Hello,

We run a robotics club and want one moving basketball backboard for our workshop. Our camera and computer track each throw and work out how the board must stand. Your machine has to put it there, so that the rebound drops through a fixed rim below. We need a single unit.

The ball is 140 mm across and weighs 0.2 kg. It arrives at 4 m/s, so allow a 200 N peak on the middle of the board. We want a see-through board of at least 500 x 350 mm and a ring at least 200 mm inside. Around the middle of its travel the board should tilt 20 degrees up, down, left and right; it should also advance 75 mm. Any change of pose may take 0.6 s. A 60 N push on its middle must not move it. The ring must carry 50 N, and give way under a harder pull instead of bending.

At switch-on the machine must know its pose without a search move, and it must recover after a knock.

It hangs indoors on a planked timber wall with studs at 406 mm. The space is 750 mm wide, 850 mm high and 700 mm out from the wall, mains lead aside. Two of us will hang it, so keep it under 22 kg. We have a 120 V outlet; the motion supply may be rated at 360 W. Poses arrive by USB. One emergency stop must cut all the drives.

We understand that you have a general prototype workshop for metal, wood and plastics, with outside casters, moulders and finishers, and the usual trade sources for drives and electronics.

Regards,
The club's workshop lead

# The design

**What the ball and the hand ask for**

Two loads set the machine. A hand pushes the middle of the board with 60 N for as long as it likes, so the motors must hold that. The ball's 200 N lasts milliseconds. The structure must survive it, but the drives may yield and recover. The 0.6 s limit asks for little moving mass. The board needs three motions: advance, yaw and pitch.

**Motors on the wall, not on the board**

A slide carrying a motorised yaw and pitch head is the obvious layout. But two motors of 1.6 kg would ride with the board and more than double the moving mass, and their cables would flex at every throw.

I fix all three motors to the wall. Each swings an arm, and each arm pushes the board through a rod with a ball joint at both ends. Three such rods leave sideways drift, vertical drift and roll free. A passive leg of slide, yaw hinge and pitch hinge blocks those and carries the weight. Six driven legs would do the same without the leg, but with twice the drives. Less than 2 kg now moves with the board, and no wire crosses a joint.

**Arm length, ratio and hold**

The arms are 137 mm long and swing from -50 to +54 degrees, counted from parallel to the wall. At mid-travel, 45 mm of advance, the upper anchors stand 164 mm in front of their pivots. A yaw of 25 degrees moves them about 187 x sin 25 = 79 mm each way, to 85 and 243 mm. The arm and its 157 mm rod reach from about 41 to 254 mm, so the tilt fits there, with less to spare near the ends of the slide.

The lower rod takes half of a push on the board's middle, and each upper rod a quarter. A long NEMA 23 stepper holds 3 N m at 4.2 A, or 2.1 N m at the driver's continuous 3 A. Driving the arm directly, it would hold 2.1 / 0.137 x 2 = 31 N on the board, which is too little. A 16 to 48 tooth belt stage gives 6.3 N m at the arm and 92 N on the board. The belt pulls 6.3 / 0.0229 = 275 N, so I use a 3 mm pitch belt 15 mm wide.

The ratio of three also settles the sensing. An arm turns 104 degrees between its stops, so the motor shaft turns 312, less than one turn. A single-turn absolute encoder in each motor therefore gives the arm's angle at switch-on.

**Pivots and rods**

Each hub turns on two 608 bearings on a fixed C45 axle of 8 mm. A plate ties the free ends of the two upper axles to the spine. The lower axle stands alone. Half the ball's blow, 100 N, acts 43 mm beyond its shoulder, and the belt's 275 N acts 6.5 mm beyond it. Together they make 6.1 N m, or 121 MPa in the axle, against a yield of at least 305 MPa for C45. Fatigue at the square shoulder, with the belt's pretension added, is still to be worked out. Each axle's outer end is tapped M5, which leaves 1.5 mm of steel round the thread; M6 would leave only 1 mm. A broad washer carries the smaller screw head across the 8.2 mm hole in the plate.

The rods are 3 mm stainless wire. Over the full 157 mm they buckle at about 307 N, three times the lower rod's share of the blow. The joints must swivel 50 degrees, more than common rod ends allow. So I print closed cups that slip over standard 10 mm ball studs, each kept on by a steel pin.

**A light board that stays flat**

The board is 584 x 406 x 3 mm polycarbonate, about 0.85 kg. Acrylic is as clear but cracks more readily at screw holes. A 6 mm sheet would be stiffer and weigh as much again. Instead a triangle of folded 1.5 mm steel, about 0.45 kg, is taped to the back with twelve foam pads. Its corners carry the rods' ball studs, each with a pad close by. The pitch hinge bolts straight to the board.

**Folded steel for the box, print for the joints**

For one unit, tooling for castings or mouldings can't pay back, and blocks milled from solid would be heavy. The motor box is folded sheet: a 1.5 mm plate carries the upper motors, and a 3 mm spine down its middle carries the slide and the lower motor. Laser cutting puts slots, pivot holes and stop holes in one blank. Every bend has an inside radius of one sheet thickness. Slots under the motor screws tension the belts.

Pulley, hub and bearing housing are one resin print. The fork, link and foot of the universal joint are printed too, as three pieces. Printed bores scatter, so the bearings are bonded in seats 0.2 mm oversize. Steel sleeves take the clamping force, not the resin.

The slide is a bought wide miniature rail with one carriage. An angle on the rail's tail meets a rubber buffer at each end, which gives 90 mm of stroke and keeps the blows off the carriage.

**A rim that gives**

The ring is 229 mm inside, bent from 8 mm rod. A rigid bracket would pass every hard pull into the steel, so the ring hinges on a cross bolt and an upright spring holds it level. The spring pushes 336 N at 27 mm from the hinge. That balances 336 x 27 / 165 = 55 N at the ring's centre, or about 51 N once the rim's own weight is taken off. It can dip 12 degrees before it meets a stop.

The rim stands on a steel nose over two plywood gussets, on a board of its own. The lower edge of the backboard passes about 13 mm above the highest screw heads there.

**Power, wiring and the stop**

A 36 V, 10 A supply feeds three drivers at 3 A each. It sits to the left of the motor box, the drivers and the controller to the right, all on the panel behind the board. A screw-terminal shield takes the signal leads, and USB brings the poses. The mains cord runs through a latching stop button that breaks live and neutral.

**Assembly and service**

The box is welded, then fitted with axles, motors, slide and arms on the bench, and bolted to the panel from behind. The panel is wired and hung with 70 mm screws, three into studs and one into the planking. Universal joint, board and rods follow. The rim board is doweled under the panel, so the job splits into two lifts. The spring's long screw reaches its nut while the spring is still free and draws the rim down. Last, each encoder is zeroed once on its arm's rear stop. A belt is changed by taking off the axle's end screw, with the pivot plate on the upper arms, and sliding the hub off.

**Check against the brief**

- Board and ring: met, 584 x 406 mm and clear; 229 mm inside.
- Rebound through the rim: not shown. The ring leaves the ball 89 mm of room, but the board gives under the blow; how far that turns the rebound must be measured with the club's camera.
- Studs at 406 mm: met, the panel's stud screws stand that far apart.
- Tilt of 20 degrees around mid-travel: met by the geometry, about 25. Toward the ends of the stroke, or with yaw and pitch together, there is less.
- Advance of 75 mm: met, 90 mm.
- Pose in 0.6 s: to be tested. A full arm sweep takes 104 / 400 = 0.26 s plus starting and stopping.
- 60 N on the middle: held by the motors, about 92 N, but not yet met as a whole. By a rough plate sum the 3 mm sheet bends 1 to 5 mm between its pads; tying the foot to the steel triangle would take away most of that. At an upper corner the hold falls to about 35 N.
- 200 N blow: to be tested. The arms give a few degrees and the encoders restore them. The floor of the motor box under a blow on a yawed board, and the arm's skin beside its ball stud, are the places to watch, and their stresses must be calculated first.
- 50 N on the ring: missed at its front, where the rim starts to dip at 51 x 165 / 284 = 30 N and 50 N takes it almost to the stop. By the sum above it only just stays level with the load at its centre, by less than a spring's scatter. The fitted spring must push at least 550 N, even at the weak end of its scatter. Under a harder pull the rim gives, but only to the stop; what the steel bears beyond that isn't known yet.
- Pose known at switch-on: met, after the one zeroing. Recovery after a knock: to be tested.
- Space: met by the machine itself, about 625 mm wide, 724 high and 636 out from the wall; not met with the barrier that it still needs.
- Mass under 22 kg: estimated at 17 kg; a piece-by-piece tally comes nearer 19. To be weighed.
- 120 V, 360 W supply, USB: met.
- Emergency stop: met; it cuts all three drives. The arms then go limp, since there are no brakes.

Two more weak spots remain. Belts and arms run without guards, so people must keep clear while it is live. Before release it needs a barrier that holds them out of reach of belts, arms and board, with the stop button moved outside and a gate switch that cuts the drives until they are reset from there; this takes floor beyond the 700 mm. Until then the need to keep people safe is missed. Still to be worked out are the barrier's height and distance, with the throws passing over it, the reset circuit of the gate switch, and how much floor the club can give. The model has none of this, and its stop button sits on the wall below the board. The other weak spot is that the bearings rely on epoxy in printed seats; a bonded sample must bear the blow's load before release.

design.py (build123d, millimetres) builds the pieces and their assembly, and ends with product, the parts list, where each made piece names the folder of its shop programs. Its other words: bodies: what moves as one, the first standing still; joins: how the copies of a body hold; joints: a tree, each at 0 in the pose drawn; flexible: thin and springy; stops: copies that meet at the end of a range; loops: pins that close a linkage; couples: gears, screws, belts and cables; springs: their two ends; cables: drawn only; order: each copy with the way it comes from, and how far; show: about six seconds of the product at work; stands: false if it is held, hung or bolted down; mounted: what a wall, door or bench holds; carries: the load of its use; yearly: how many are made in a year; spec: the ratings, loads, sizes and flows of such a product; drives: what moves each axis; tools: tool points with their payload. Part 1 of 4:

FILE: design.py
"""Moving basketball backboard: three belt-driven arms pitch, yaw and advance a clear board over a fixed rim.

x points out of the wall from the face of the base panel, y along the wall from the spine of the motor box.
Heights in the list of sizes count from the axis of the slide.
"""
import math

from build123d import *


# Pose
SLIDE_OUT, YAW, PITCH = 6, -16.5, 4
HOME, STROKE, TILT, ARM_BACK, ARM_FORWARD = 3, 90, 30, -50, 54  # the arms stop short of their dead centre with the rods

# Stock and holes
SHEET, CHEEK_T, NOSE_T, SPINE_T = 1.5, 2, 3, 3  # gauges
BEND, CHEEK_BEND, NOSE_BEND, SPINE_BEND = (2 * t for t in (SHEET, CHEEK_T, NOSE_T, SPINE_T))  # all sheet is bent to an inside radius of one thickness
PLY = 18
CLEAR = {3: 3.4, 4: 4.5, 5: 5.5, 8: 8.2}  # clearance holes; the M8 screws are pivots
COARSE = {3: 0.5, 4: 0.7, 5: 0.8, 6: 1, 8: 1.25}
LEAD_IN = 0.5
WASHER = {5: (5.3, 10, 1), 8: (8.4, 16, 1.6)}  # ISO 7089: bore, outside, thickness
SLOT_WASHER, SHIM = (5.6, 12.7, 1.2), (8, 14, 1)  # SAE no. 10 and DIN 988, likewise

# Motor box
BOX_TOP, BOX_TAIL, BOX_DEPTH = 147, -125, 162
BOX_INSIDE = BOX_DEPTH - SHEET
BOX_HALF_WALL, BOX_HALF_FRONT = 67, 86
BOX_FLARE = math.degrees(math.atan2(BOX_HALF_FRONT - BOX_HALF_WALL, BOX_INSIDE))
BOX_SIDE, BOX_TAB, BOX_RELIEF = 41, 16, 5
FLOOR_TAIL = (-6, 22)
BOX_BOLTS = [(-50, 134), (50, 134), (32, 32), (11, -105)]  # beside the floor's bend and the spine's feet
FLOOR_WINDOW = (27, 42, 2)  # the rail and its carriage go in here
SPARE_HOLES = [(16, 11, 5), (8, 12, 4), (-10, 18, 4), (-10, 24, 3), (-15.5, 23, 4)]  # y, x, diameter
SPINE_FLANGE, SPINE_GAP, SPINE_FOOT_END = 24, 25, -85
NECK_X, NECK_PLAY = 112, 0.3
TAIL_WIDTHS = (20, 38)
TAIL_HOLES = [(140, 21, 9), (109, 25, 3.5), (109, 13, 3.5)]  # x, y, diameter; the last stands further from the bend
SIDE_HOLES = [(18, 16, 9), (48, 6, 3.5), (48, 25, 3.5)]  # behind the front bend, below the top bend, diameter
COVER_NOTCH = [(-4, BOX_TAIL), (-4, -44), (-9, -36)]
COVER_MARKS = [(14, 112), (14, 84), (14, 56), (14, -50), (14, -80), (14, -110), (-78, 114), (-78, 130), (78, 114), (78, 130)]
MARK_D = 3  # plug-weld holes
GROMMET_AT = (22, 42)  # x and z

# Slide: MGW12 rail and MGW12C carriage
RAIL_W, RAIL_H, RAIL_LENGTH, RAIL_PITCH, RAIL_END, RAIL_HOLES = 24, 8.5, 180, 40, 12, 5
CARRIAGE_L, CARRIAGE_BLOCK, CARRIAGE_W, CARRIAGE_H, CARRIAGE_GAP = 46, 31, 40, 14, 3.4
CARRIAGE_HOLES = [(x, y) for x in (-7.5, 7.5) for y in (-14, 14)]
CARRIAGE_THREAD, CARRIAGE_X = 3.6, 137
RAIL_BORE_D, RAIL_BORE_DEPTH = 8, 4.5
RAIL_TAIL = RAIL_LENGTH - RAIL_END - (RAIL_HOLES - 1) * RAIL_PITCH
CATCH_T, CATCH_LENGTH, CATCH_REACH, CATCH_HOLE = 3, 16, 4.5, 4.2  # an angle round the rail's tail meets a rubber buffer at each end of the stroke
FRONT_BUFFER, REAR_BUFFER = (5, 15, 4.5), (16, 13.5, 5)  # bore, outside, height; base, top, height
RAIL_Y = SPINE_T / 2 + CARRIAGE_H - RAIL_H / 2

# Motors: NEMA 23 flange
MOTOR_SIDE, MOTOR_LENGTH, MOTOR_PITCH, MOTOR_PILOT, MOTOR_BOSS = 56.4, 112, 47.14, 38.1, 1.6
MOTOR_FLANGE, MOTOR_REAR, MOTOR_CORNER, MOTOR_FLUTE = 5, 14, 4, 8.4
SHAFT_D, SHAFT_LENGTH, SHAFT_FLAT, SHAFT_FLAT_LENGTH = 8, 21, 3.5, 19
MOTOR_HOLES = [(x * MOTOR_PITCH / 2, y * MOTOR_PITCH / 2) for x in (-1, 1) for y in (-1, 1)]
MOTOR_WIRE, MOTOR_OUTLET = 1.5, 104
ENCODER_D, ENCODER_FLOOR, ENCODER_ROOM, ENCODER_BOARD, ENCODER_CHIP = 24, 1.5, 5.5, 1, (5, 4.4, 1)  # inside the rear cap
MAGNET_D, MAGNET_T = 6, 2.5  # on the shaft's rear end, 1 from the encoder's chip
MOTOR_Y, TENSION = 37, 6  # the slots let each motor slide so far

# Belt stages: 3GT, 15 wide; heights count from the plate that carries the motor
BELT_PITCH, BELT_WIDTH, BELT_CENTRES = 3, 15, 56.4
BELT_CORD, BELT_BACK, BELT_TOOTH = 0.38, 1.26, 1.14
SMALL_TEETH, LARGE_TEETH = 16, 48
SMALL_R, LARGE_R = (n * BELT_PITCH / (2 * math.pi) - BELT_CORD for n in (SMALL_TEETH, LARGE_TEETH))
GROOVE_WIDTH = 1.9
TEETH_FROM, TEETH_TO, PULLEY_FLANGE = 2.5, 18.5, 1
PULLEY_FLANGE_D, PULLEY_TOP = 18, TEETH_TO + PULLEY_FLANGE
SET_SCREWS, SET_SCREW_LENGTH = (6.5, 14.5), 2.5  # sunk below the teeth, on the flat

# Pivots: 608 bearings, on fixed axles in the arms and on M8 screws in the universal joint
BEARING_BORE, BEARING_D, BEARING_W, BEARING_INNER, BEARING_SHOULDER = 8, 22, 7, 12.5, 19
BEARING_SEAT = BEARING_D + 0.2  # bonded into the prints with epoxy, which fills their scatter
BEARING_FLOAT, BEARING_RELIEF = 0.5, 1  # the second seat of a pair is so much deeper: its bearing stops on the sleeve
SPACER_D, SLEEVE_LENGTH, SPACER_CHAMFER = 12, 19, 0.3
SPACER_SEAT, SLEEVE_ROOM = SPACER_D + 0.2, SPACER_D + 0.8  # where a tube is bonded, and where it is only kept in line for the pin
AXLE_D, AXLE_FLANGE_D, AXLE_FLANGE, AXLE_SHOULDER = 7.99, 21, 3.5, 4  # g6 in the bearings
AXLE_STUB, AXLE_SPIGOT, AXLE_RELIEF, AXLE_RELIEF_D = 15, 1.1, 2, 6.3  # the M8 end behind the sheet
AXLE_TAP, AXLE_DRILL = 14, 17  # the M5 thread in its outer end
STACK = AXLE_SHOULDER + 2 * BEARING_W + SLEEVE_LENGTH + SHIM[2]
AXLE_END = STACK + 1  # it ends inside the pivot plate or washer, which the screw draws onto the bearings
LIMIT_R, LIMIT_HOLE, LIMIT_PLAY = 16, 4.2, 0.3  # the heads of two M4 screws, before and behind each axle, run in grooves under the hub
LIMIT_ANGLES = (90, ARM_BACK + ARM_FORWARD - 90)  # from the arm when parallel to the wall, toward the player
PIVOT_X, PIVOT_Y = 132, 52
LOWER_X, LOWER_Z = 130, -52
MOTOR_X = PIVOT_X - math.sqrt(BELT_CENTRES**2 - (PIVOT_Y - MOTOR_Y) ** 2)
TIE_R, TIE_FRONT, TIE_BACK = 14.5, (27, 30), (30, -21)  # the pivot plate, about the line of the pivots
TIE_SCREWS, NECK_HOLE = [(14.5, 124), (14.5, 150)], 5  # wide holes take up the scatter of bend and weld

# Arms
ARM_LENGTH, ARM_ROOT, ARM_TIP, ARM_WIDTH = 137, -5, 147, 21
ARM_WEB, ARM_TAPER = 26.5, 6.5  # the web's distance from the pivot, and its slope
ARM_FROM = 13.5
ARM_LIP, ARM_LIP_START = 18, 28  # the inner cheek is a lip that a gooseneck punch clears
ARM_TO = ARM_FROM + ARM_WIDTH
HUB_D, HUB_NECK, HUB_TOP, HUB_PLAY = 51, 29, 36.5, 0.2
HUB_BOTTOM = 0.8  # above the plate
HUB_SCREW_R, HUB_SCREW_ANGLES = 20, (-70, 0, 70)
INSERT_D, INSERT_LENGTH, INSERT_HOLE = 4, 6, 4.2  # M3 brass inserts, bonded into the prints

# Push rods
ROD_CENTRES, ROD_D, ROD_THREAD = 157, 3, 10
BALL_D, BALL_HEIGHT, BALL_NECK, STUD_LENGTH = 10, 12.5, 4, 10
SOCKET_D, SOCKET_SHANK, SOCKET_REACH, SOCKET_SKIRT = 18, 8.5, 19, 5.6
SOCKET_PLAY, SOCKET_BORE, ROD_START = 0.1, 9, 11
SOCKET_NOTCH, SOCKET_NOTCH_TOP = (-4.4, 2.8), -1.6
KEEPER_D, KEEPER_LENGTH, KEEPER_HOLE, KEEPER_AT = 1.5, 12, 1.6, (4.6, -3.55)  # a pin reaches 1.15 under the ball

# Universal joint
STEM_LENGTH, STEM_SHAFT, STEM_WIDTH, STEM_HEIGHT, STEM_CHAMFER = 49, 28, 16, 34, 4
STEM_POCKET, STEM_PLAY = 26, 0.3
EAR_R, EAR_BLEND, FORK_GAP, FORK_DEPTH = 15, 2, 16, 13
LINK_LENGTH, LINK_EYE_R, LINK_BARREL_R, LINK_BARREL = 30, 10, 14, 35
LINK_EYE, YAW_SLEEVE = FORK_GAP - 1, STEM_HEIGHT - 2 * BEARING_W
YAW_COLLAR = (16, 1, (YAW_SLEEVE - LINK_EYE) / 2)  # diameter, from, to: the link's eye stands on it
FOOT_HEIGHT, FOOT_LENGTH, FOOT_WALL, FOOT_EYE_R, FOOT_SCREWS = 22, 100, 5, 10, 76
FOOT_GAP = LINK_BARREL + 3
FOOT_WIDTH = FOOT_GAP + 2 * FOOT_WALL
PITCH_GRIP = FOOT_WIDTH + 0.6  # the spacers stand proud of the foot's cheeks, so that the screw clamps steel only
SPACER_LENGTH = (PITCH_GRIP - SLEEVE_LENGTH) / 2 - BEARING_W

# Backboard, about its own middle
BOARD_W, BOARD_H, BOARD_T, BOARD_CORNER, BOARD_RISE = 584, 406, 3, 3, 4
IDLE_HOLES = [(-215, 191), (-184, 191), (184, 191), (215, 191), (0, -190)]
FOAM_T, FOAM_W, FOAM_LEG, FOAM_STRIP, FOAM_INSET = 8, 14, 62, 132, 1
TARGET_HALF, TARGET_TOP, TARGET_BOTTOM = 150, 96, -118

# Stiffening triangle
TRIANGLE_TOP, TRIANGLE_HALF, TRIANGLE_ANGLE = 160, 205, 31
TRIANGLE_SIDE = TRIANGLE_HALF / math.sin(math.radians(TRIANGLE_ANGLE))
TRIANGLE_APEX = TRIANGLE_TOP - TRIANGLE_HALF / math.tan(math.radians(TRIANGLE_ANGLE))
BAR_DEPTH, BAR_LIP, BAR_LAP, APEX_LAP, LAP_RELIEF = 26, 8, 18, 30, 6
EDGE_BREAK = 0.2  # brushed onto the bars' cut edges
TAB_HEIGHT, TAB_LENGTH, TAB_SLOPE = 20, 40, 12
TOP_TABS, SIDE_TABS = (-179, -60, 60, 179), (30, 138, 256, 374)
WINDOW_PITCH, WINDOW_HALF, WINDOW_R, WINDOW_NEAR, WINDOW_FAR = 57, 27, 2.5, 10.5, 19.5
ANCHOR_Y, ANCHOR_DEPTH, APEX_ANCHOR = 187, 14, 22
TAPE_L, TAPE_W, TAPE_T = 32, 14, 1

# Wood
PANEL_Y, PANEL_Z = (-290, 284), (-212, 220)
STUD_Y, STUD_PITCH = -258, 406  # wall studs at 16 inches
PANEL_WALL_SCREWS = [(STUD_Y, 114), (-110, -180), *[(STUD_Y + STUD_PITCH, z) for z in (140, -180)]]  # the second bites in the wall's planking
RIM_BOARD_HALF, RIM_BOARD_Z = 175, (-440, PANEL_Z[0])
RIM_WALL_SCREWS = [(y, z) for y in (-140, 140) for z in (-312, -385)]
GUSSET_REACH, GUSSET_ROOT, GUSSET_TIP = 306, 217, 25
GUSSET_SCREWS = (30, 100, 170)  # below its top edge
PILOT = {2.9: 2, 3.5: 2.5, 4: 2.8, 4.2: 2.8}
PILOT_DEPTH, EDGE_PILOT_DEPTH, SUNK = 15, 28, 2

# Steel nose on the gussets
NOSE_TOP, NOSE_END, NOSE_LENGTH, NOSE_HEIGHT, NOSE_HALF, NOSE_LAP = -217, 319, 192, 78, 47, 14
NOSE_PLAY = 0.7
GUSSET_Y = NOSE_HALF - CHEEK_T - NOSE_PLAY - PLY / 2
NOSE_SCREWS = (50, 170)  # behind its end

# Rim and its spring mount
RIM_SHEET = 3  # gauge
RIM_BEND = 2 * RIM_SHEET
RING_X, RING_Z, RING_R, RING_ROD = 495, -225, 118.5, 8
FLAP_Z, FLAP_HALF, FLAP_LIPS = RING_Z + RING_ROD / 2, 45, (21, 14)
FLAP_LIP_END = RING_X - math.sqrt((RING_R + RING_ROD / 2) ** 2 - (FLAP_HALF - RIM_SHEET) ** 2)  # the lips butt on the ring
HINGE_X, HINGE_Z, HINGE_HOLE, HINGE_EAR_R, HINGE_PLAY, RIM_GIVE = 330, -228, 5.2, 5.5, 0.8, 12
RIM_PLATE_BOTTOM = -293
RIM_SCREWS = [(-25, -247), (25, -247), (0, -284)]
SHELF_Z, SHELF_REACH, SHELF_HALVES, SHELF_LIPS = -268, 45, (22, 14), (22, 14)
SPRING_X, SPRING_D = 357, 16  # wide enough for its wire to be coiled
SPRING_WIRE, SPRING_COILS, SPRING_FREE = 3, 9.5, 54.5  # 40 N/mm, 336 N fitted: level under 50 N on the ring
SEAT_D, SEAT_T, SEAT_SPIGOT, SEAT_SPIGOT_D, SEAT_HOLE = 15.5, 1, 2.5, 7.5, 7.7  # the guide's collar under the spring, and its spigot in the shelf
SPRING_FITTED, SPRING_SCREW = FLAP_Z - SHELF_Z - SEAT_T, 70  # the screw reaches its nut over the free spring
GUIDE_D, GUIDE_BORE, HEEL_PLAY = 9.5, 5.2, 0.6  # the tube inside the spring
HOOKS, HOOK_WIRE, HOOK_R, HOOK_TAIL, HOOK_DROP = 6, 2.5, 4.5, 6, 9
NET_CORD, NET_KNOT = 3, 7
NET_ROWS = [(85, 100), (62, 165), (52, 222), (50, 275)]  # radius and drop of the knots

# Supply: 215 x 115 x 50 case, M4 on 150 x 50
SUPPLY_AT, SUPPLY_W, SUPPLY_L, SUPPLY_H = (-187, 0), 115, 215, 50
SUPPLY_HOLES = [(x, y) for x in (-25, 25) for y in (-75, 75)]
BARRIER_PITCH, BARRIER_POLES, BARRIER_Z, BARRIER_TOP, BARRIER_OUT = 9.5, 9, 14, 23, 10
SUPPLY_FAN, SUPPLY_SEAM, CASE_SCREW = (-21, 63), 47, 6
LID_SCREWS = [(SUPPLY_FAN[0] + side * 25, SUPPLY_FAN[1] - side * 25) for side in (-1, 1)]
SIDE_SCREWS, END_SCREWS = [(50, 42), (-88, 42)], [(-47, 42), (47, 42)]
SIDE_PANEL, END_PANEL, PRESSED = (-40, 26, 40, 20), (0, 26, 46, 28), 1.5  # middle and size; a screw sits in each

# Drivers: DQ542MA case, slots 112 apart
DRIVER_Y, DRIVER_Z = 183, (101, 50, -1)
DRIVER_L, DRIVER_BODY, DRIVER_W, DRIVER_H, DRIVER_FOOT, DRIVER_SLOTS = 118, 104, 33, 75.5, 3, 112
PLUG_PITCH, PLUG_POLES, PLUG_X, PLUG_Y, PLUG_H = 5.08, 6, 30, 9, 14

# Controller: Arduino Mega 2560 outline, holes and headers, from its corner
MEGA_AT, MEGA_L, MEGA_W, MEGA_STAND, PCB = (143, -131), 101.6, 53.34, 5, 1.6
MEGA_HOLES = [(13.97, 2.54), (66.04, 7.62), (66.04, 35.56), (96.52, 2.54)]
GRID, PIN, PIN_HOLE, SOCKET_HEIGHT, HEADER_BODY = 2.54, 0.64, 1, 8.5, 2.5
HEADERS = [(18.8, 50.8, 10, 1), (45.72, 50.8, 8, 1), (68.58, 50.8, 8, 1), (27.94, 2.54, 8, 1), (50.8, 2.54, 8, 1), (73.66, 2.54, 8, 1), (93.98, 50.8, 2, 18)]
USB_Y, USB_Z, USB_OUT, USB_W, USB_H = 38.1, 7, 6, 8, 7
CONTACT_GRIP = 0.04  # plugs and pins are so much larger than their sockets
SHIELD_L, SHIELD_W, SHIELD_CORNER, SHIELD_MIDDLE = 122, 80, 2, (57, MEGA_W / 2)
STRIP_PITCH, STRIP_POLES, STRIP_DEPTH, STRIP_HEIGHT, STRIP_HOLE, STRIP_ENTRY = 3.5, 15, 7.6, 9, 1.2, 3
STRIPS = [(SHIELD_MIDDLE[0] + x, SHIELD_MIDDLE[1] + y, turn) for x, y, turn in ((-28, 34, 180), (28, 34, 180), (-28, -34, 0), (28, -34, 0), (55, 0, 90))]

# Wiring
MAINS_D, POWER_WIRE, SIGNAL_WIRE, USB_D = 7.8, 2.2, 1.5, 4
ENCODER_LEAD, ENCODER_CORE, STRIPPED = 3, 0.9, 15
CLIP_AT, CLIP_ARM, CLIP_T, CLIP_BORE = (-162, -196), 11, 1, 7.5  # the clip squeezes the cord

# Emergency stop station in the mains cord, on the wall below the robot, with two M20 glands
STATION_AT, STATION_A, STATION_H, STATION_BASE, STATION_WALL, STATION_CORNER = (-256, -468), 68, 56, 30, 2.5, 5
STATION_SCREWS, STATION_ENTRY = [(-27, -20), (27, 20)], 16
BUTTON_HOLE, BUTTON_STEM, BUTTON_COLLAR, MUSHROOM, BUTTON_RISE, BUTTON_TRAVEL = 22, 18, (29.5, 11), (40, 19), 39, 5
CONTACT_BLOCK, CONTACT_Y, CONTACT_Z = (20, 20, 36), 5, 21
GLAND_D, GLAND_PITCH, GLAND_THREAD, GLAND_FLATS, GLAND_HEX, GLAND_H = 20, 1.5, 9, 25, 6, 27

# Mains plug: NEMA 5-15P
PLUG_NEMA_PITCH = 12.7  # from blade to blade
PLUG_NEMA_BLADE = 6.35  # width of the live blade
PLUG_NEMA_NEUTRAL = 6.35  # width of the neutral blade
PLUG_NEMA_THICK = 1.52  # blade thickness
PLUG_NEMA_LONG = 17.5  # length of the blades
PLUG_NEMA_PIN = 4.75  # earth pin's diameter (0 = no earth)
PLUG_NEMA_PIN_Y = 11.89  # earth pin below the blades
PLUG_NEMA_PIN_LONG = 20.6  # length of the earth pin
PLUG_NEMA_W = 26  # body's width
PLUG_NEMA_D = 27  # body's depth
PLUG_NEMA_OFF = 5.2  # body's middle below the blades
PLUG_NEMA_BODY = 26  # length of the body
PLUG_NEMA_RELIEF = 20  # length of the ribbed bend relief
PLUG_NEMA_CW = 7.8  # cord's width
PLUG_NEMA_CD = 7.8  # cord's thickness
PLUG_TAIL = PLUG_NEMA_BODY + PLUG_NEMA_RELIEF + 40  # with the first length of cord

# Dowels that set the rim board under the base panel
WOOD_DOWEL_D = 8  # diameter, and the drill's
WOOD_DOWEL_L = 40  # length
WOOD_DOWEL_FLUTES = 16  # glue flutes round the dowel (0: plain)
WOOD_DOWEL_FLUTE_R = 0.4  # radius of a flute, which is also its depth
WOOD_DOWEL_CHAMFER = 1  # chamfer at both ends
DOWELS, DOWEL_HOLE = (-128, 128), WOOD_DOWEL_L / 2 + 1

# Grommet in the spine
RUBBER_GROMMET_HOLE = 12  # hole in the panel
RUBBER_GROMMET_T = SPINE_T  # panel thickness
RUBBER_GROMMET_BORE = 8  # bore, for the cable
RUBBER_GROMMET_OD = 16  # flange diameter
RUBBER_GROMMET_F = 2  # flange thickness, each side
RUBBER_GROMMET_H = RUBBER_GROMMET_T + 2 * RUBBER_GROMMET_F  # height over all
RUBBER_GROMMET_SKIN = 0  # skin that closes the bore at the outer face, 0 if open

UP = (Align.CENTER, Align.CENTER, Align.MIN)
DOWN = (Align.CENTER, Align.CENTER, Align.MAX)


def sin(a):
    return math.sin(math.radians(a))


def cos(a):
    return math.cos(math.radians(a))


def tan(a):
    return math.tan(math.radians(a))


def polar(r, a):
    return r * cos(a), r * sin(a)


def tangent(r, point, side):
    """Where a line from the point touches the circle r about the origin."""
    return polar(r, math.degrees(math.atan2(point[1], point[0]) + side * math.acos(r / math.hypot(*point))))


def outline(*corners, mode=Mode.ADD):
    """A polygon through the corners, in either order."""
    area = sum(a[0] * b[1] - b[0] * a[1] for a, b in zip(corners, corners[1:] + corners[:1]))
    return Polygon(*(corners if area > 0 else corners[::-1]), align=None, mode=mode)


def between(x0, x1, y0, y1, mode=Mode.ADD):
    return outline((x0, y0), (x1, y0), (x1, y1), (x0, y1), mode=mode)


def fold(face, a, b, angle=90, t=SHEET):
    """Adds a bend to the plate that stands on the face, right of the edge a to b; positive is toward the face's normal.
    Returns the plane of the flange, with x along the edge from a, and y away from the bend."""
    start, end = face.from_local_coords(a), face.from_local_coords(b)
    edge = Plane(start, x_dir=(end - start).normalized(), z_dir=face.z_dir)
    centre = 2 * t if angle > 0 else -t
    section = Face(Wire.make_polygon([start, end, end + face.z_dir * t, start + face.z_dir * t]))
    revolve(section, Axis(start + face.z_dir * centre, edge.x_dir * math.copysign(1, angle)), abs(angle))
    return Plane(edge.location * Pos(0, 0, centre) * Rot(angle, 0, 0) * Pos(0, 0, -centre))


def motor_slots(x, y):
    """Slots for a NEMA 23 flange, along the sketch's y."""
    with Locations((x, y - TENSION / 6)):
        SlotCenterToCenter(TENSION, MOTOR_PILOT + 0.4, rotation=90, mode=Mode.SUBTRACT)
        with Locations(*MOTOR_HOLES):
            SlotCenterToCenter(TENSION, CLEAR[5], rotation=90, mode=Mode.SUBTRACT)


# ---------------------------------------------------------------- motor box

LIMIT_SCREWS = [polar(LIMIT_R, a) for a in LIMIT_ANGLES]


def make_motor_plate():
    """Top plate, side flanges and floor of the motor box, folded from one blank."""
    top = Plane((0, 0, BOX_TOP), x_dir=(0, 1, 0), z_dir=(0, 0, -1))
    floor_half = BOX_HALF_WALL - BOX_RELIEF
    front_half = BOX_HALF_FRONT - BEND
    side_start = (front_half - (BOX_INSIDE - BOX_RELIEF) * tan(BOX_FLARE), BOX_RELIEF)
    side_length = (BOX_INSIDE - BEND - BOX_RELIEF) / cos(BOX_FLARE)
    side_end = (front_half - BEND * tan(BOX_FLARE), BOX_INSIDE - BEND)
    side_height = BOX_SIDE - BEND
    half = [(floor_half, BEND), (floor_half - 1, BOX_RELIEF + 1), side_start, side_end, (side_end[0] - 1, BOX_INSIDE)]
    with BuildPart() as plate:
        with BuildSketch(top):
            outline(*half, *[(-y, x) for y, x in reversed(half)])
            with Locations((0, (NECK_X + BOX_DEPTH) / 2)):
                SlotCenterToCenter(BOX_DEPTH - NECK_X, SPINE_T + 2 * NECK_PLAY, rotation=90, mode=Mode.SUBTRACT)
            for side in (-1, 1):
                motor_slots(side * MOTOR_Y, MOTOR_X)
                with Locations((side * PIVOT_Y, PIVOT_X)):
                    Circle(CLEAR[8] / 2, mode=Mode.SUBTRACT)
                with Locations(*[(side * (PIVOT_Y + u), PIVOT_X + v) for u, v in LIMIT_SCREWS]):
                    Circle(LIMIT_HOLE / 2, mode=Mode.SUBTRACT)
            for y, x, d in SPARE_HOLES:
                with Locations((y, x)):
                    Circle(d / 2, mode=Mode.SUBTRACT)
        extrude(amount=SHEET)
        left = fold(top, (-side_start[0], side_start[1]), (-side_end[0], side_end[1]))
        right = fold(top, side_end, side_start)
        for flange, front in ((left, side_length), (right, 0)):
            with BuildSketch(flange):
                between(0, side_length, 0, side_height)
                for back, down, d in SIDE_HOLES:
                    with Locations((abs(front - back), down)):
                        Circle(d / 2, mode=Mode.SUBTRACT)
            extrude(amount=SHEET)
        left_tab = fold(left, (side_length, side_height), (side_length, BOX_RELIEF), 90 + BOX_FLARE)
        right_tab = fold(right, (0, BOX_RELIEF), (0, side_height), 90 + BOX_FLARE)
        with BuildSketch(left_tab, right_tab):
            between(0, side_height - BOX_RELIEF, 0, BOX_TAB - BEND)
        extrude(amount=SHEET)
        fold(top, (floor_half, BEND), (-floor_half, BEND))
        with BuildSketch(Plane.YZ):
            outline((floor_half, BOX_TOP - BEND), (floor_half, BOX_TOP - BOX_SIDE), (FLOOR_TAIL[1], BOX_TAIL),
                    (FLOOR_TAIL[0], BOX_TAIL), (-floor_half, BOX_TOP - BOX_SIDE), (-floor_half, BOX_TOP - BEND))
            with Locations((FLOOR_WINDOW[0] / 2, 0)):
                RectangleRounded(*FLOOR_WINDOW, mode=Mode.SUBTRACT)
            with Locations(*BOX_BOLTS):
                Circle(CLEAR[5] / 2, mode=Mode.SUBTRACT)
        extrude(amount=SHEET)
    return plate.part


BUFFER_X = BOX_DEPTH + HOME + STROKE + STEM_POCKET - RAIL_LENGTH - CATCH_T + FRONT_BUFFER[1] / 2


def make_spine():
    """The web down the middle of the box. It carries the carriage and the lower arm; its neck holds the pivot plate."""
    web = Plane((0, -SPINE_T / 2, 0), x_dir=(0, 0, 1), z_dir=(0, 1, 0))
    back, front = SHEET + SPINE_BEND, BOX_INSIDE - SPINE_BEND
    tail, shoulder, neck = BOX_TAIL + SPINE_BEND, BOX_TOP - SHEET, BOX_TOP + STACK - SPINE_BEND
    lip = SPINE_FLANGE - SPINE_BEND
    with BuildPart() as spine:
        with BuildSketch(web):
            outline((tail, back), (shoulder, back), (shoulder, NECK_X), (neck, NECK_X), (neck, front), (tail, front))
            motor_slots(LOWER_Z, LOWER_X - BELT_CENTRES)
            with Locations((LOWER_Z, LOWER_X)):
                Circle(CLEAR[8] / 2, mode=Mode.SUBTRACT)
            with Locations(*[(LOWER_Z - u, LOWER_X + v) for u, v in LIMIT_SCREWS]):
                Circle(LIMIT_HOLE / 2, mode=Mode.SUBTRACT)
            with Locations((0, BUFFER_X)):  # tapped M5
                Circle(FRONT_BUFFER[0] / 2, mode=Mode.SUBTRACT)
            with Locations(*[(z, CARRIAGE_X + x) for x, z in CARRIAGE_HOLES]):
                Circle(CLEAR[3] / 2, mode=Mode.SUBTRACT)
            with Locations(GROMMET_AT[::-1]):
                Circle(RUBBER_GROMMET_HOLE / 2, mode=Mode.SUBTRACT)
        extrude(amount=SPINE_T)
        for a, b in (((SPINE_GAP, front), (shoulder - BOX_RELIEF, front)), ((tail + BOX_RELIEF, front), (-SPINE_GAP, front)),
                     ((shoulder - BOX_RELIEF, back), (SPINE_GAP, back)), ((-SPINE_GAP, back), (SPINE_FOOT_END, back))):
            with BuildSketch(fold(web, a, b, t=SPINE_T)):
                between(0, math.dist(a, b), 0, lip)
            extrude(amount=SPINE_T)
        with BuildSketch(fold(web, (tail, back), (tail, front), t=SPINE_T)):
            outline((0, 0), (front - back, 0), (front - back, TAIL_WIDTHS[1] - SPINE_BEND), (0, TAIL_WIDTHS[0] - SPINE_BEND))
            for x, y, d in TAIL_HOLES:
                with Locations((x - back, y + SPINE_T / 2 - SPINE_BEND)):
                    Circle(d / 2, mode=Mode.SUBTRACT)
        extrude(amount=SPINE_T)
        with BuildSketch(fold(web, (neck, front), (neck, NECK_X), t=SPINE_T)):
            between(0, front - NECK_X, 0, lip)
            with Locations(*[(front - x, y + SPINE_T / 2 - SPINE_BEND) for y, x in TIE_SCREWS]):
                Circle(NECK_HOLE / 2, mode=Mode.SUBTRACT)
        extrude(amount=SPINE_T)
    return spine.part


def make_cover():
    shoulder = BOX_TOP - BOX_SIDE
    with BuildPart() as cover:
        with BuildSketch() as blank:
            outline((-BOX_HALF_FRONT, shoulder), (-BOX_HALF_FRONT, BOX_TOP), (BOX_HALF_FRONT, BOX_TOP), (BOX_HALF_FRONT, shoulder), (TAIL_WIDTHS[1], BOX_TAIL), *COVER_NOTCH)
            fillet(blank.vertices(), 2)
            with Locations((RAIL_Y, 0)):
                RectangleRounded(RAIL_H + 2, RAIL_W + 2, 1, mode=Mode.SUBTRACT)
            with Locations(*COVER_MARKS):
                Circle(MARK_D / 2, mode=Mode.SUBTRACT)
        extrude(amount=SHEET)
    return cover.part


def make_pivot_plate():
    ends = [tangent(TIE_R, (x - PIVOT_Y, y), side) for (x, y), side in ((TIE_BACK, 1), (TIE_FRONT, -1))]
    half = [TIE_BACK, *[(PIVOT_Y + x, y) for x, y in ends], TIE_FRONT]
    with BuildPart() as plate:
        with BuildSketch() as blank:
            outline(*half, *[(-x, y) for x, y in reversed(half)])
            fillet([v for v in blank.vertices() if abs(v.X) < PIVOT_Y], TIE_R)
            with Locations((-PIVOT_Y, 0), (PIVOT_Y, 0)):
                Circle(TIE_R)
                Circle(CLEAR[8] / 2, mode=Mode.SUBTRACT)
            with Locations(*[(-y, x - PIVOT_X) for y, x in TIE_SCREWS]):
                Circle(CLEAR[4] / 2, mode=Mode.SUBTRACT)
        extrude(amount=SHEET)
    return plate.part


def make_rail_catch():
    """An angle under the rail's last hole. Its leg passes behind the tail and reaches toward the spine."""
    back = Plane.XY.offset(-CATCH_T)
    with BuildPart() as catch:
        with BuildSketch(back):
            between(-RAIL_TAIL, CATCH_LENGTH - RAIL_TAIL, -RAIL_W / 2, RAIL_W / 2)
            Circle(CATCH_HOLE / 2, mode=Mode.SUBTRACT)
        extrude(amount=CATCH_T)
        with BuildSketch(fold(back, (-RAIL_TAIL, -RAIL_W / 2), (-RAIL_TAIL, RAIL_W / 2), t=CATCH_T)):
            between(0, RAIL_W, 0, RAIL_H + CATCH_REACH - CATCH_T)
        extrude(amount=CATCH_T)
    return catch.part


# ---------------------------------------------------------------- arms and rods


def make_arm():
    """A tapered channel, open toward the wall. The outer cheek lies on the hub; the inner lip begins beyond the belt."""
    web = Plane(Rot(0, 0, -ARM_TAPER) * Plane((0, ARM_WEB, 0), x_dir=(1, 0, 0), z_dir=(0, -1, 0)).location)
    edge = ARM_WEB - BEND
    root, tip = ((x - edge * sin(ARM_TAPER)) / cos(ARM_TAPER) for x in (ARM_ROOT, ARM_TIP))
    flat = ARM_WIDTH / 2 - BEND

    def across(x, distance):
        return distance / cos(ARM_TAPER) - x * tan(ARM_TAPER)

    with BuildPart() as arm:
        with BuildSketch(web):
            between(root, tip, -flat, flat)
            Circle(CLEAR[3] / 2, mode=Mode.SUBTRACT)
        extrude(amount=SHEET)
        fold(web, (root, flat), (tip, flat))
        with BuildSketch(fold(web, (tip, -flat), (ARM_LIP_START, -flat))):
            between(0, tip - ARM_LIP_START, 0, ARM_LIP - BEND)
        extrude(amount=SHEET)
        with BuildSketch(Plane.XY.offset(ARM_WIDTH / 2 - SHEET)):
            outline(*[(x, across(x, edge)) for x in (ARM_ROOT, ARM_TIP)], *[(x, -across(x, ARM_WEB)) for x in (ARM_TIP, ARM_ROOT)])
            with Locations((-HUB_NECK / 2, 0)):
                SlotCenterToCenter(HUB_NECK, HUB_NECK + 2 * HUB_PLAY, mode=Mode.SUBTRACT)
            with Locations(*[polar(HUB_SCREW_R, a) for a in HUB_SCREW_ANGLES]):
                Circle(CLEAR[3] / 2, mode=Mode.SUBTRACT)
            with Locations((ARM_LENGTH, 0)):
                Circle(CLEAR[5] / 2, mode=Mode.SUBTRACT)
        extrude(amount=SHEET)
    return arm.part


def make_right_arm():
    with BuildPart() as arm:
        add(make_arm())
        mirror(about=Plane.XZ, mode=Mode.REPLACE)
    return arm.part


def belt_grooves(radius, teeth):
    """The grooves of a 3GT pulley, as a sketch."""
    with BuildSketch(Plane.XY.offset(TEETH_FROM)) as grooves:
        with PolarLocations(radius, teeth):
            SlotOverall(2 * BELT_TOOTH, GROOVE_WIDTH)
    return grooves.sketch


HUB_FACE_HOLES = [Pos(*polar(HUB_SCREW_R, a), ARM_TO - SHEET) for a in HUB_SCREW_ANGLES]
HUB_WEB_HOLES = {side: Rot(0, 0, -side * ARM_TAPER) * Pos(0, side * (ARM_WEB - SHEET), ARM_FROM + ARM_WIDTH / 2) * Rot(-90 * side, 0, 0) for side in (1, -1)}


def bearing_bore(start, first, second, end, waist=SLEEVE_ROOM):
    """Half the section of a bore along the sketch's y from start to end, with a 608 seat down to each of the two shoulders."""
    seat, relief = BEARING_SEAT / 2, BEARING_SHOULDER / 2

    def mouth(face, shoulder, inward):
        floor = shoulder + inward * BEARING_RELIEF
        step = [(relief, floor), (waist / 2 + LEAD_IN, floor), (waist / 2, floor + inward * LEAD_IN)] if waist < BEARING_SHOULDER else []
        return [(0, face), (seat + LEAD_IN, face), (seat, face + inward * LEAD_IN), (seat, shoulder), (relief, shoulder), *step]

    outline(*mouth(start, first, 1), *reversed(mouth(end, second, -1)))


def make_arm_hub():
    """Large pulley, hub and bearing housing in one print. The ends of its two limit grooves meet both screws' heads together, in either hand."""
    rim, neck = HUB_D / 2, HUB_NECK / 2
    bottom, face, shoulder = HUB_BOTTOM, ARM_TO - SHEET, AXLE_SHOULDER + BEARING_W
    play = math.degrees(LIMIT_PLAY / LIMIT_R)
    with BuildPart() as hub:
        with BuildSketch(Plane.XZ):
            outline((0, bottom), (rim, bottom), (rim, TEETH_FROM), (LARGE_R, TEETH_FROM), (LARGE_R, TEETH_TO), (rim, TEETH_TO),
                    (rim, face - SHEET), (rim - SHEET, face), (neck, face), (neck, HUB_TOP), (0, HUB_TOP))
        revolve(axis=Axis.Z)
        with BuildSketch(Plane.XZ):
            bearing_bore(bottom, shoulder, shoulder + SLEEVE_LENGTH - BEARING_FLOAT, HUB_TOP)
        revolve(axis=Axis.Z, mode=Mode.SUBTRACT)
        extrude(belt_grooves(LARGE_R, LARGE_TEETH), amount=TEETH_TO - TEETH_FROM, mode=Mode.SUBTRACT)
        with BuildSketch():
            for hand in (1, -1):
                with BuildLine(mode=Mode.PRIVATE):
                    track = CenterArc((0, 0), LIMIT_R, hand * (90 - ARM_FORWARD + play), hand * (ARM_FORWARD - ARM_BACK - 2 * play))
                SlotArc(track, CAP_HEAD[4][0] + 2 * LIMIT_PLAY)
        extrude(amount=4 + 2 * LIMIT_PLAY, dir=(0, 0, 1), mode=Mode.SUBTRACT)
        with Locations(*HUB_WEB_HOLES.values()):  # flats that the arm's web bears on
            Box(HUB_NECK, ARM_WIDTH - 2 * SHEET, SHEET, align=UP, mode=Mode.SUBTRACT)
        with Locations(*HUB_FACE_HOLES, *HUB_WEB_HOLES.values()):
            Cylinder(INSERT_HOLE / 2, INSERT_LENGTH + 1, align=DOWN, mode=Mode.SUBTRACT)
    return hub.part


def make_axle():
    """Stands on its flange, is located by a spigot in the sheet and held by a nut behind it. The arm slides on afterwards."""
    stub, relief, journal, flange = BEARING_BORE / 2, AXLE_RELIEF_D / 2, AXLE_D / 2, AXLE_FLANGE_D / 2
    run_out = -AXLE_SPIGOT - AXLE_RELIEF
    with BuildPart() as axle:
        with BuildSketch(Plane.XZ):
            outline((0, -AXLE_STUB), (relief, -AXLE_STUB), (stub, stub - relief - AXLE_STUB), (stub, run_out), (relief, run_out), (relief, -AXLE_SPIGOT),
                    (stub, -AXLE_SPIGOT), (stub, 0), (flange, 0), (flange, AXLE_FLANGE), (SPACER_D / 2, AXLE_FLANGE), (SPACER_D / 2, AXLE_SHOULDER),
                    (journal, AXLE_SHOULDER), (journal, AXLE_END), (0, AXLE_END))
        revolve(axis=Axis.Z)
        chamfer(axle.edges().filter_by(GeomType.CIRCLE).sort_by(Axis.Z)[-1], SPACER_CHAMFER)
        with Locations((0, 0, AXLE_END)):
            Hole((5 - COARSE[5]) / 2, AXLE_DRILL)
            Hole(5 / 2, AXLE_TAP)
    return axle.part


def tube_chamfer(d, bore):
    return SPACER_CHAMFER if d - bore > 3 else SPACER_CHAMFER / 2


def distance_tube(length, d=SPACER_D, bore=CLEAR[8], collar=None, spigot=None):
    """Chamfered inside and out. collar: diameter, from, to. spigot: a smaller diameter below the collar."""
    with BuildPart() as tube:
        Cylinder((spigot or d) / 2, length, align=UP)
        if collar:
            with Locations((0, 0, collar[1])):
                Cylinder(collar[0] / 2, collar[2] - collar[1], align=UP)
                if spigot:
                    Cylinder(d / 2, length - collar[1], align=UP)
        Hole(bore / 2)
        rims = tube.edges().filter_by(GeomType.CIRCLE).group_by(Axis.Z)
        chamfer(rims[0] + rims[-1], tube_chamfer(spigot or d, bore))
    return tube.part


def make_spacer():
    return distance_tube(SPACER_LENGTH)


def make_sleeve():
    return distance_tube(SLEEVE_LENGTH)


def make_yaw_sleeve():
    return distance_tube(YAW_SLEEVE, collar=YAW_COLLAR)


def make_push_rod():
    with BuildPart() as rod:
        with BuildSketch(Plane.YZ):
            Circle(ROD_D / 2)
        extrude(amount=ROD_CENTRES - 2 * ROD_START)
        chamfer(rod.edges().filter_by(GeomType.CIRCLE), SPACER_CHAMFER)
    return rod.part


def make_socket():
    """Rod end: a closed cup that slips over the ball from +z and is kept on by a pin; the rod screws into an insert along x."""
    room = BALL_D / 2 + SOCKET_PLAY
    with BuildPart() as socket:
        Sphere(SOCKET_D / 2, rotation=(0, 0, 180))
        split(bisect_by=Plane.XY.offset(-SOCKET_SKIRT))
        with BuildSketch(Plane.XZ):
            with BuildLine():
                RadiusArc((0, room), (room, 0), room)
                Polyline((room, 0), (room, LEAD_IN - SOCKET_SKIRT), (room + LEAD_IN, -SOCKET_SKIRT), (0, -SOCKET_SKIRT), (0, room))
            make_face()
        revolve(axis=Axis.Z, mode=Mode.SUBTRACT)
        with BuildSketch(Plane.YZ) as notch:  # the stud's neck leans 50 deg in it
            between(*SOCKET_NOTCH, -SOCKET_D, SOCKET_NOTCH_TOP)
            fillet(notch.vertices(), 1)
            with Locations(KEEPER_AT):
                Circle(KEEPER_HOLE / 2)
        extrude(amount=SOCKET_D, both=True, mode=Mode.SUBTRACT)
        with BuildSketch(Plane.YZ.offset(SOCKET_REACH)):
            Circle(SOCKET_SHANK / 2)
        extrude(amount=room + 2 - SOCKET_REACH)
        chamfer(socket.faces().sort_by(Axis.X)[-1].edges(), LEAD_IN)
        with Locations(Plane.YZ.offset(SOCKET_REACH)):
            Hole(INSERT_HOLE / 2, SOCKET_BORE)
    return socket.part


# ---------------------------------------------------------------- universal joint


STEM_SCREW_X = STEM_POCKET - RAIL_END - STEM_LENGTH


def make_stem():
    """The fork on the end of the rail, about the yaw axis."""
    waist = (STEM_SHAFT - STEM_LENGTH, STEM_WIDTH / 2)
    ear = tangent(EAR_R, waist, -1)
    with BuildPart() as stem:
        with BuildSketch():
            Circle(EAR_R)
            outline(waist, ear, (ear[0], -ear[1]), (waist[0], -waist[1]))
        extrude(amount=STEM_HEIGHT / 2, both=True)
        fillet([edge for edge in stem.edges().filter_by(Plane.XY) if edge.center().X > waist[0] + 1], EAR_BLEND)
        with BuildSketch(Plane.YZ.offset(-STEM_LENGTH)) as shaft:
            Rectangle(STEM_WIDTH, STEM_HEIGHT)
            chamfer(shaft.vertices(), STEM_CHAMFER)
        extrude(amount=STEM_SHAFT)
        with BuildSketch(Plane.XZ):
            with Locations((STEM_LENGTH / 2 - FORK_DEPTH, 0)):
                RectangleRounded(STEM_LENGTH, FORK_GAP, 2)
        extrude(amount=EAR_R, both=True, mode=Mode.SUBTRACT)
        with BuildSketch(Plane.XZ):
            bearing_bore(-STEM_HEIGHT / 2, BEARING_FLOAT - YAW_SLEEVE / 2, YAW_SLEEVE / 2, STEM_HEIGHT / 2, BEARING_SHOULDER)
        revolve(axis=Axis.Z, mode=Mode.SUBTRACT)
        with BuildSketch(Plane.YZ.offset(-STEM_LENGTH)):  # pocket for the MGW12 rail
            Rectangle(RAIL_H + STEM_PLAY, RAIL_W + STEM_PLAY)
        extrude(amount=STEM_POCKET, mode=Mode.SUBTRACT)
        chamfer(stem.faces().sort_by(Axis.X)[0].inner_wires()[0].edges(), LEAD_IN)
        with Locations(Pos(STEM_SCREW_X, 0, 0) * Rot(90, 0, 0)):
            Hole(CLEAR[4] / 2)
    return stem.part


def make_link():
    """An eye on the yaw axis and a barrel on the pitch axis."""
    with BuildPart() as link:
        with BuildSketch():
            Circle(LINK_EYE_R)
            between(0, LINK_LENGTH, -LINK_EYE_R, LINK_EYE_R)
        extrude(amount=LINK_EYE / 2, both=True)
        with BuildSketch(Plane.XZ):
            with Locations((LINK_LENGTH, 0)):
                Circle(LINK_BARREL_R)
        extrude(amount=LINK_BARREL / 2, both=True)
        with BuildSketch(Plane((LINK_LENGTH, 0, 0))):  # bearing seats
            bearing_bore(-LINK_BARREL / 2, BEARING_FLOAT - SLEEVE_LENGTH / 2, SLEEVE_LENGTH / 2, LINK_BARREL / 2)
        revolve(axis=Axis((LINK_LENGTH, 0, 0), (0, 1, 0)), mode=Mode.SUBTRACT)
        Hole(SPACER_SEAT / 2)
        chamfer(link.edges(Select.LAST).filter_by(GeomType.CIRCLE), LEAD_IN)
    return link.part


def make_foot():
    """The plate behind the board's middle, with two cheeks round the pitch axis."""
    corner = (FOOT_HEIGHT - FOOT_WALL, FOOT_LENGTH / 2)
    eye = tangent(FOOT_EYE_R, corner, 1)
    half = [eye, corner, (FOOT_HEIGHT, FOOT_LENGTH / 2)]
    with BuildPart() as foot:
        with BuildSketch(Plane.XZ):
            Circle(FOOT_EYE_R)
            outline(*half, *[(x, -z) for x, z in reversed(half)])
        extrude(amount=FOOT_WIDTH / 2, both=True)
        with BuildSketch():
            RectangleRounded(2 * corner[0], FOOT_GAP, 2)
            mouth = [(-FOOT_EYE_R - 1, FOOT_GAP / 2 + 2), (1 - FOOT_EYE_R, FOOT_GAP / 2)]  # lead-in for the link's barrel
            outline(*mouth, *[(x, -y) for x, y in reversed(mouth)])
        extrude(amount=FOOT_LENGTH, both=True, mode=Mode.SUBTRACT)
        with Locations(Plane.XZ):
            Hole(SPACER_SEAT / 2)
        chamfer(foot.edges(Select.LAST).filter_by(GeomType.CIRCLE), LEAD_IN)
        with Locations(Plane.YZ.offset(FOOT_HEIGHT)):
            with GridLocations(0, FOOT_SCREWS, 1, 2):
                Hole(CLEAR[5] / 2, FOOT_WALL)
    return foot.part


# ---------------------------------------------------------------- backboard and triangle

FOOT_HOLES = [(0, side * FOOT_SCREWS / 2 - BOARD_RISE) for side in (1, -1)]


def make_backboard():
    with BuildPart() as board:
        with BuildSketch():
            RectangleRounded(BOARD_W, BOARD_H, BOARD_CORNER)
        extrude(amount=BOARD_T)
        with Locations(*IDLE_HOLES, *FOOT_HOLES):
            Hole(CLEAR[5] / 2)
    return board.part


def make_foam_corner():
    with BuildPart() as foam:
        with BuildSketch():
            between(0, FOAM_LEG, 0, FOAM_W)
            between(0, FOAM_W, 0, FOAM_LEG)
        extrude(amount=FOAM_T)
    return foam.part


def make_foam_strip():
    with BuildPart() as foam:
        Box(FOAM_STRIP, FOAM_W, FOAM_T, align=UP)
    return foam.part


def make_tape_pad():
    with BuildPart() as tape:
        Box(TAPE_L, TAPE_W, TAPE_T, align=UP)
    return tape.part


def truss_windows():
    """Five triangular windows and two half ones, about the middle of a bar's web."""
    with BuildSketch() as windows:
        for k in range(-2, 3):
            base, apex = (WINDOW_FAR, WINDOW_NEAR) if k % 2 else (WINDOW_NEAR, WINDOW_FAR)
            x = k * WINDOW_PITCH
            outline((x - WINDOW_HALF, -base), (x + WINDOW_HALF, -base), (x, -apex))
        for side in (-1, 1):
            end, tip = side * (3 * WINDOW_PITCH - WINDOW_R), side * (3 * WINDOW_PITCH - WINDOW_HALF)
            outline((tip, -WINDOW_FAR), (end, -WINDOW_FAR), (end, -WINDOW_NEAR))
        offset(amount=WINDOW_R)
    return windows.sketch


def truss_bar(start, end, tabs, studs):
    """A pierced web on z = 0 with a tabbed flange on y = 0, which is taped to the board."""
    with BuildPart() as bar:
        with BuildSketch():
            between(start, end, -BAR_DEPTH, -BEND)
            windows = truss_windows()
            with Locations(((start + end) / 2, 0)):
                add(windows, mode=Mode.SUBTRACT)
            for x in studs:
                with Locations((x, -ANCHOR_DEPTH)):
                    Circle(CLEAR[5] / 2, mode=Mode.SUBTRACT)
        extrude(amount=SHEET)
        fold(Plane.XY, (start, -BEND), (end, -BEND))
        with BuildSketch(Plane.XZ):
            between(start, end, BEND, BAR_LIP)
            with Locations(*[(x, 0) for x in tabs]):
                outline((-TAB_LENGTH / 2 - TAB_SLOPE, BAR_LIP), (-TAB_LENGTH / 2, TAB_HEIGHT), (TAB_LENGTH / 2, TAB_HEIGHT), (TAB_LENGTH / 2 + TAB_SLOPE, BAR_LIP))
            between(start, end, BEND, TAB_HEIGHT, Mode.INTERSECT)
        extrude(amount=SHEET)
    return bar.part


def break_edges(bar, size):
    """Chamfers both rims of each cut face, but for a lap's inner side, which lies in the joint. With size 0 the bar is as it comes off the brake."""
    def crosses_sheet(edge):
        return math.isclose(edge.length, SHEET, abs_tol=0.001)

    if size:
        cuts = [face for face in bar.faces() if any(map(crosses_sheet, face.edges())) and not math.isclose(face.center().Y, -LAP_RELIEF, abs_tol=0.001)]
        chamfer([edge for face in cuts for edge in face.edges() if not crosses_sheet(edge)], size)


def make_top_bar(edge_break=EDGE_BREAK):
    """Its ends are folded in, to lie against the side bars."""
    end = TRIANGLE_HALF - BEND / tan((90 - TRIANGLE_ANGLE) / 2)
    with BuildPart() as bar:
        add(truss_bar(-end, end, TOP_TABS, (-ANCHOR_Y, ANCHOR_Y)))
        left = fold(Plane.XY, (-end, -BAR_DEPTH), (-end, -LAP_RELIEF), -90 - TRIANGLE_ANGLE)
        right = fold(Plane.XY, (end, -LAP_RELIEF), (end, -BAR_DEPTH), -90 - TRIANGLE_ANGLE)
        with BuildSketch(left, right):
            between(0, BAR_DEPTH - LAP_RELIEF, 0, BAR_LAP)
        extrude(amount=SHEET)
        break_edges(bar, edge_break)
    return bar.part


APEX_GAP = (SHEET * cos(2 * TRIANGLE_ANGLE) + BEND) / sin(2 * TRIANGLE_ANGLE)  # from the apex to the right bar's fold
APEX_LAP_START = APEX_GAP * cos(2 * TRIANGLE_ANGLE) + SHEET * sin(2 * TRIANGLE_ANGLE)

def make_left_bar(edge_break=EDGE_BREAK):
    """Runs from the apex toward -x."""
    with BuildPart() as bar:
        add(truss_bar(-TRIANGLE_SIDE, -APEX_GAP, [-x for x in SIDE_TABS], (-APEX_ANCHOR,)))
        break_edges(bar, edge_break)
    return bar.part


def make_right_bar(edge_break=EDGE_BREAK):
    """Runs from the apex toward +x; its lap lies inside the left bar, under the lower stud's nut."""
    with BuildPart() as bar:
        add(truss_bar(APEX_GAP, TRIANGLE_SIDE, SIDE_TABS, ()))
        with BuildSketch(fold(Plane.XY, (APEX_GAP, -BAR_DEPTH), (APEX_GAP, -LAP_RELIEF), 2 * TRIANGLE_ANGLE - 180)):
            between(0, BAR_DEPTH - LAP_RELIEF, 0, APEX_LAP)
            with Locations((BAR_DEPTH - ANCHOR_DEPTH, APEX_ANCHOR - APEX_LAP_START)):
                Circle(CLEAR[5] / 2, mode=Mode.SUBTRACT)
        extrude(amount=SHEET)
        break_edges(bar, edge_break)
    return bar.part


# ---------------------------------------------------------------- wood

PANEL_SUPPLY_HOLES = [(SUPPLY_AT[0] + x, SUPPLY_AT[1] + y) for x, y in SUPPLY_HOLES]
PANEL_DRIVER_HOLES = [(DRIVER_Y + side * DRIVER_SLOTS / 2, z) for z in DRIVER_Z for side in (-1, 1)]
PANEL_MEGA_HOLES = [(MEGA_AT[0] + x, MEGA_AT[1] + y) for x, y in MEGA_HOLES]
PANEL_CLIP_HOLE = (CLIP_AT[0] + CLIP_ARM, CLIP_AT[1])
SINK = {d: 2.24 * d + 2 * SUNK for d in (4, 5)}  # for ISO 10642 heads, sunk below the back
WOOD_SINK = {d: 2 * d for d in (4, 5)}


def from_behind(points, depth=PLY):
    return [Pos(x, y, -depth) * Rot(180, 0, 0) for x, y in points]


PANEL_DOWELS = [Pos(RAIL_Y + y, PANEL_Z[0], -PLY / 2) * Rot(90, 0, 0) for y in DOWELS]
RIM_DOWELS = [Pos(y, RIM_BOARD_Z[1], -PLY / 2) * Rot(-90, 0, 0) for y in DOWELS]


def make_base_panel():
    with BuildPart() as panel:
        with BuildSketch():
            between(*PANEL_Y, *PANEL_Z)
        extrude(amount=-PLY)
        with Locations(*PANEL_WALL_SCREWS):
            CounterSinkHole(CLEAR[5] / 2, WOOD_SINK[5] / 2, counter_sink_angle=90)
        with Locations(*PANEL_DRIVER_HOLES, PANEL_CLIP_HOLE):
            Hole(PILOT[3.5] / 2, PILOT_DEPTH)
        with Locations(*PANEL_MEGA_HOLES):
            Hole(PILOT[2.9] / 2, PILOT_DEPTH)
        with Locations(*from_behind(BOX_BOLTS)):
            CounterSinkHole(CLEAR[5] / 2, SINK[5] / 2, counter_sink_angle=90)
        with Locations(*from_behind(PANEL_SUPPLY_HOLES)):
            CounterSinkHole(CLEAR[4] / 2, SINK[4] / 2, counter_sink_angle=90)
        with Locations(*PANEL_DOWELS):
            Hole(WOOD_DOWEL_D / 2, DOWEL_HOLE)
    return panel.part


GUSSET_TOP = NOSE_TOP - NOSE_T
RIM_GUSSET_HOLES = [(side * GUSSET_Y, GUSSET_TOP - drop) for side in (-1, 1) for drop in GUSSET_SCREWS]


def make_rim_board():
    with BuildPart() as board:
        with BuildSketch():
            between(-RIM_BOARD_HALF, RIM_BOARD_HALF, *RIM_BOARD_Z)
        extrude(amount=-PLY)
        with Locations(*RIM_WALL_SCREWS):
            CounterSinkHole(CLEAR[5] / 2, WOOD_SINK[5] / 2, counter_sink_angle=90)
        with Locations(*from_behind(RIM_GUSSET_HOLES)):
            CounterSinkHole(CLEAR[4] / 2, WOOD_SINK[4] / 2, counter_sink_angle=90)
        with Locations(*RIM_DOWELS):
            Hole(WOOD_DOWEL_D / 2, DOWEL_HOLE)
    return board.part


GUSSET_CORNERS = [(0, 0), (GUSSET_REACH, 0), (GUSSET_REACH, -GUSSET_TIP), (0, -GUSSET_ROOT)]
GUSSET_PILOTS = [*[Pos(0, -drop, -PLY / 2) * Rot(0, -90, 0) for drop in GUSSET_SCREWS], *[Pos(NOSE_END - x, 0, -PLY / 2) * Rot(-90, 0, 0) for x in NOSE_SCREWS]]


def make_gusset():
    with BuildPart() as gusset:
        with BuildSketch():
            outline(*GUSSET_CORNERS)
        extrude(amount=-PLY)
        with Locations(*GUSSET_PILOTS):
            Hole(PILOT[4] / 2, EDGE_PILOT_DEPTH)
    return gusset.part


# ---------------------------------------------------------------- nose, rim and net


def make_nose():
    """Top and end of the steel cap on the gussets, about its front top edge."""
    top = Plane((0, 0, 0), x_dir=(0, 1, 0), z_dir=(0, 0, -1))
    with BuildPart() as nose:
        with BuildSketch(top):
            between(-NOSE_HALF, NOSE_HALF, -NOSE_LENGTH, -NOSE_BEND)
            with Locations(*[(side * GUSSET_Y, -x) for side in (-1, 1) for x in NOSE_SCREWS]):
                Circle(CLEAR[5] / 2, mode=Mode.SUBTRACT)
        extrude(amount=NOSE_T)
        with BuildSketch(fold(top, (-NOSE_HALF, -NOSE_BEND), (NOSE_HALF, -NOSE_BEND), t=NOSE_T)):
            between(0, 2 * NOSE_HALF, 0, NOSE_HEIGHT - NOSE_BEND)
            with Locations(*[(NOSE_HALF + y, NOSE_TOP - NOSE_BEND - z) for y, z in RIM_SCREWS]):
                Circle(CLEAR[5] / 2, mode=Mode.SUBTRACT)
        extrude(amount=NOSE_T)
    return nose.part


def make_left_cheek():
    side = Plane((0, -NOSE_HALF, 0), x_dir=(-1, 0, 0), z_dir=(0, 1, 0))
    front = NOSE_T + CHEEK_BEND
    with BuildPart() as cheek:
        with BuildSketch(side):
            outline((front, -NOSE_T), (NOSE_LENGTH, -NOSE_T), (NOSE_LENGTH, -front), (NOSE_LAP, -NOSE_HEIGHT), (front, -NOSE_HEIGHT))
        extrude(amount=CHEEK_T)
        with BuildSketch(fold(side, (front, -NOSE_HEIGHT), (front, -front), t=CHEEK_T)):
            between(0, NOSE_HEIGHT - front, 0, NOSE_LAP - CHEEK_BEND)
        extrude(amount=CHEEK_T)
    return cheek.part


def make_right_cheek():
    with BuildPart() as cheek:
        add(make_left_cheek())
        mirror(about=Plane.XZ, mode=Mode.REPLACE)
    return cheek.part


HINGE_OUT = HINGE_X - NOSE_END
EAR_HALF = FLAP_HALF - RIM_SHEET - HINGE_PLAY


def make_rim_plate():
    """The rim's back plate, about the hinge axis."""
    back = Plane.YZ.offset(-HINGE_OUT)
    neck, bottom, shoulder = EAR_HALF - RIM_BEND, RIM_PLATE_BOTTOM - HINGE_Z, -HINGE_EAR_R - RIM_SHEET
    with BuildPart() as plate:
        with BuildSketch(back) as blank:
            between(-FLAP_HALF, FLAP_HALF, bottom, shoulder)
            fillet(blank.vertices().group_by(Axis.Y)[0], 3)
            between(-neck, neck, shoulder, HINGE_EAR_R)
            with Locations((-neck, shoulder + RIM_SHEET / 2), (neck, shoulder + RIM_SHEET / 2)):  # bend reliefs
                SlotOverall(2 * RIM_SHEET, RIM_SHEET, mode=Mode.SUBTRACT)
            with Locations(*[(y, z - HINGE_Z) for y, z in RIM_SCREWS]):
                Circle(CLEAR[5] / 2, mode=Mode.SUBTRACT)
        extrude(amount=RIM_SHEET)
        left = fold(back, (-neck, -HINGE_EAR_R), (-neck, HINGE_EAR_R), t=RIM_SHEET)
        right = fold(back, (neck, HINGE_EAR_R), (neck, -HINGE_EAR_R), t=RIM_SHEET)
        with BuildSketch(left, right):
            between(0, 2 * HINGE_EAR_R, 0, HINGE_OUT - RIM_BEND)
            with Locations((HINGE_EAR_R, HINGE_OUT - RIM_BEND)):
                Circle(HINGE_EAR_R)
                Circle(HINGE_HOLE / 2, mode=Mode.SUBTRACT)
        extrude(amount=RIM_SHEET)
    return plate.part


def make_spring_shelf():
    """A tapered channel that stands out from the rim plate and seats the spring."""
    top = Plane((0, 0, 0), x_dir=(0, 1, 0), z_dir=(0, 0, -1))
    root, tip = (half - RIM_BEND for half in SHELF_HALVES)
    deep, shallow = (lip - RIM_BEND for lip in SHELF_LIPS)
    length = math.hypot(root - tip, SHELF_REACH)
    with BuildPart() as shelf:
        with BuildSketch(top):
            outline((-root, 0), (root, 0), (tip, SHELF_REACH), (-tip, SHELF_REACH))
            with Locations((0, SPRING_X - NOSE_END - RIM_SHEET)):
                Circle(SEAT_HOLE / 2, mode=Mode.SUBTRACT)
        extrude(amount=RIM_SHEET)
        for a, b, first, last in (((-root, 0), (-tip, SHELF_REACH), deep, shallow), ((tip, SHELF_REACH), (root, 0), shallow, deep)):
            with BuildSketch(fold(top, a, b, t=RIM_SHEET)):
                outline((0, 0), (length, 0), (length, last), (0, first))
            extrude(amount=RIM_SHEET)
    return shelf.part


FLAP_TOP = FLAP_Z + RIM_SHEET - HINGE_Z
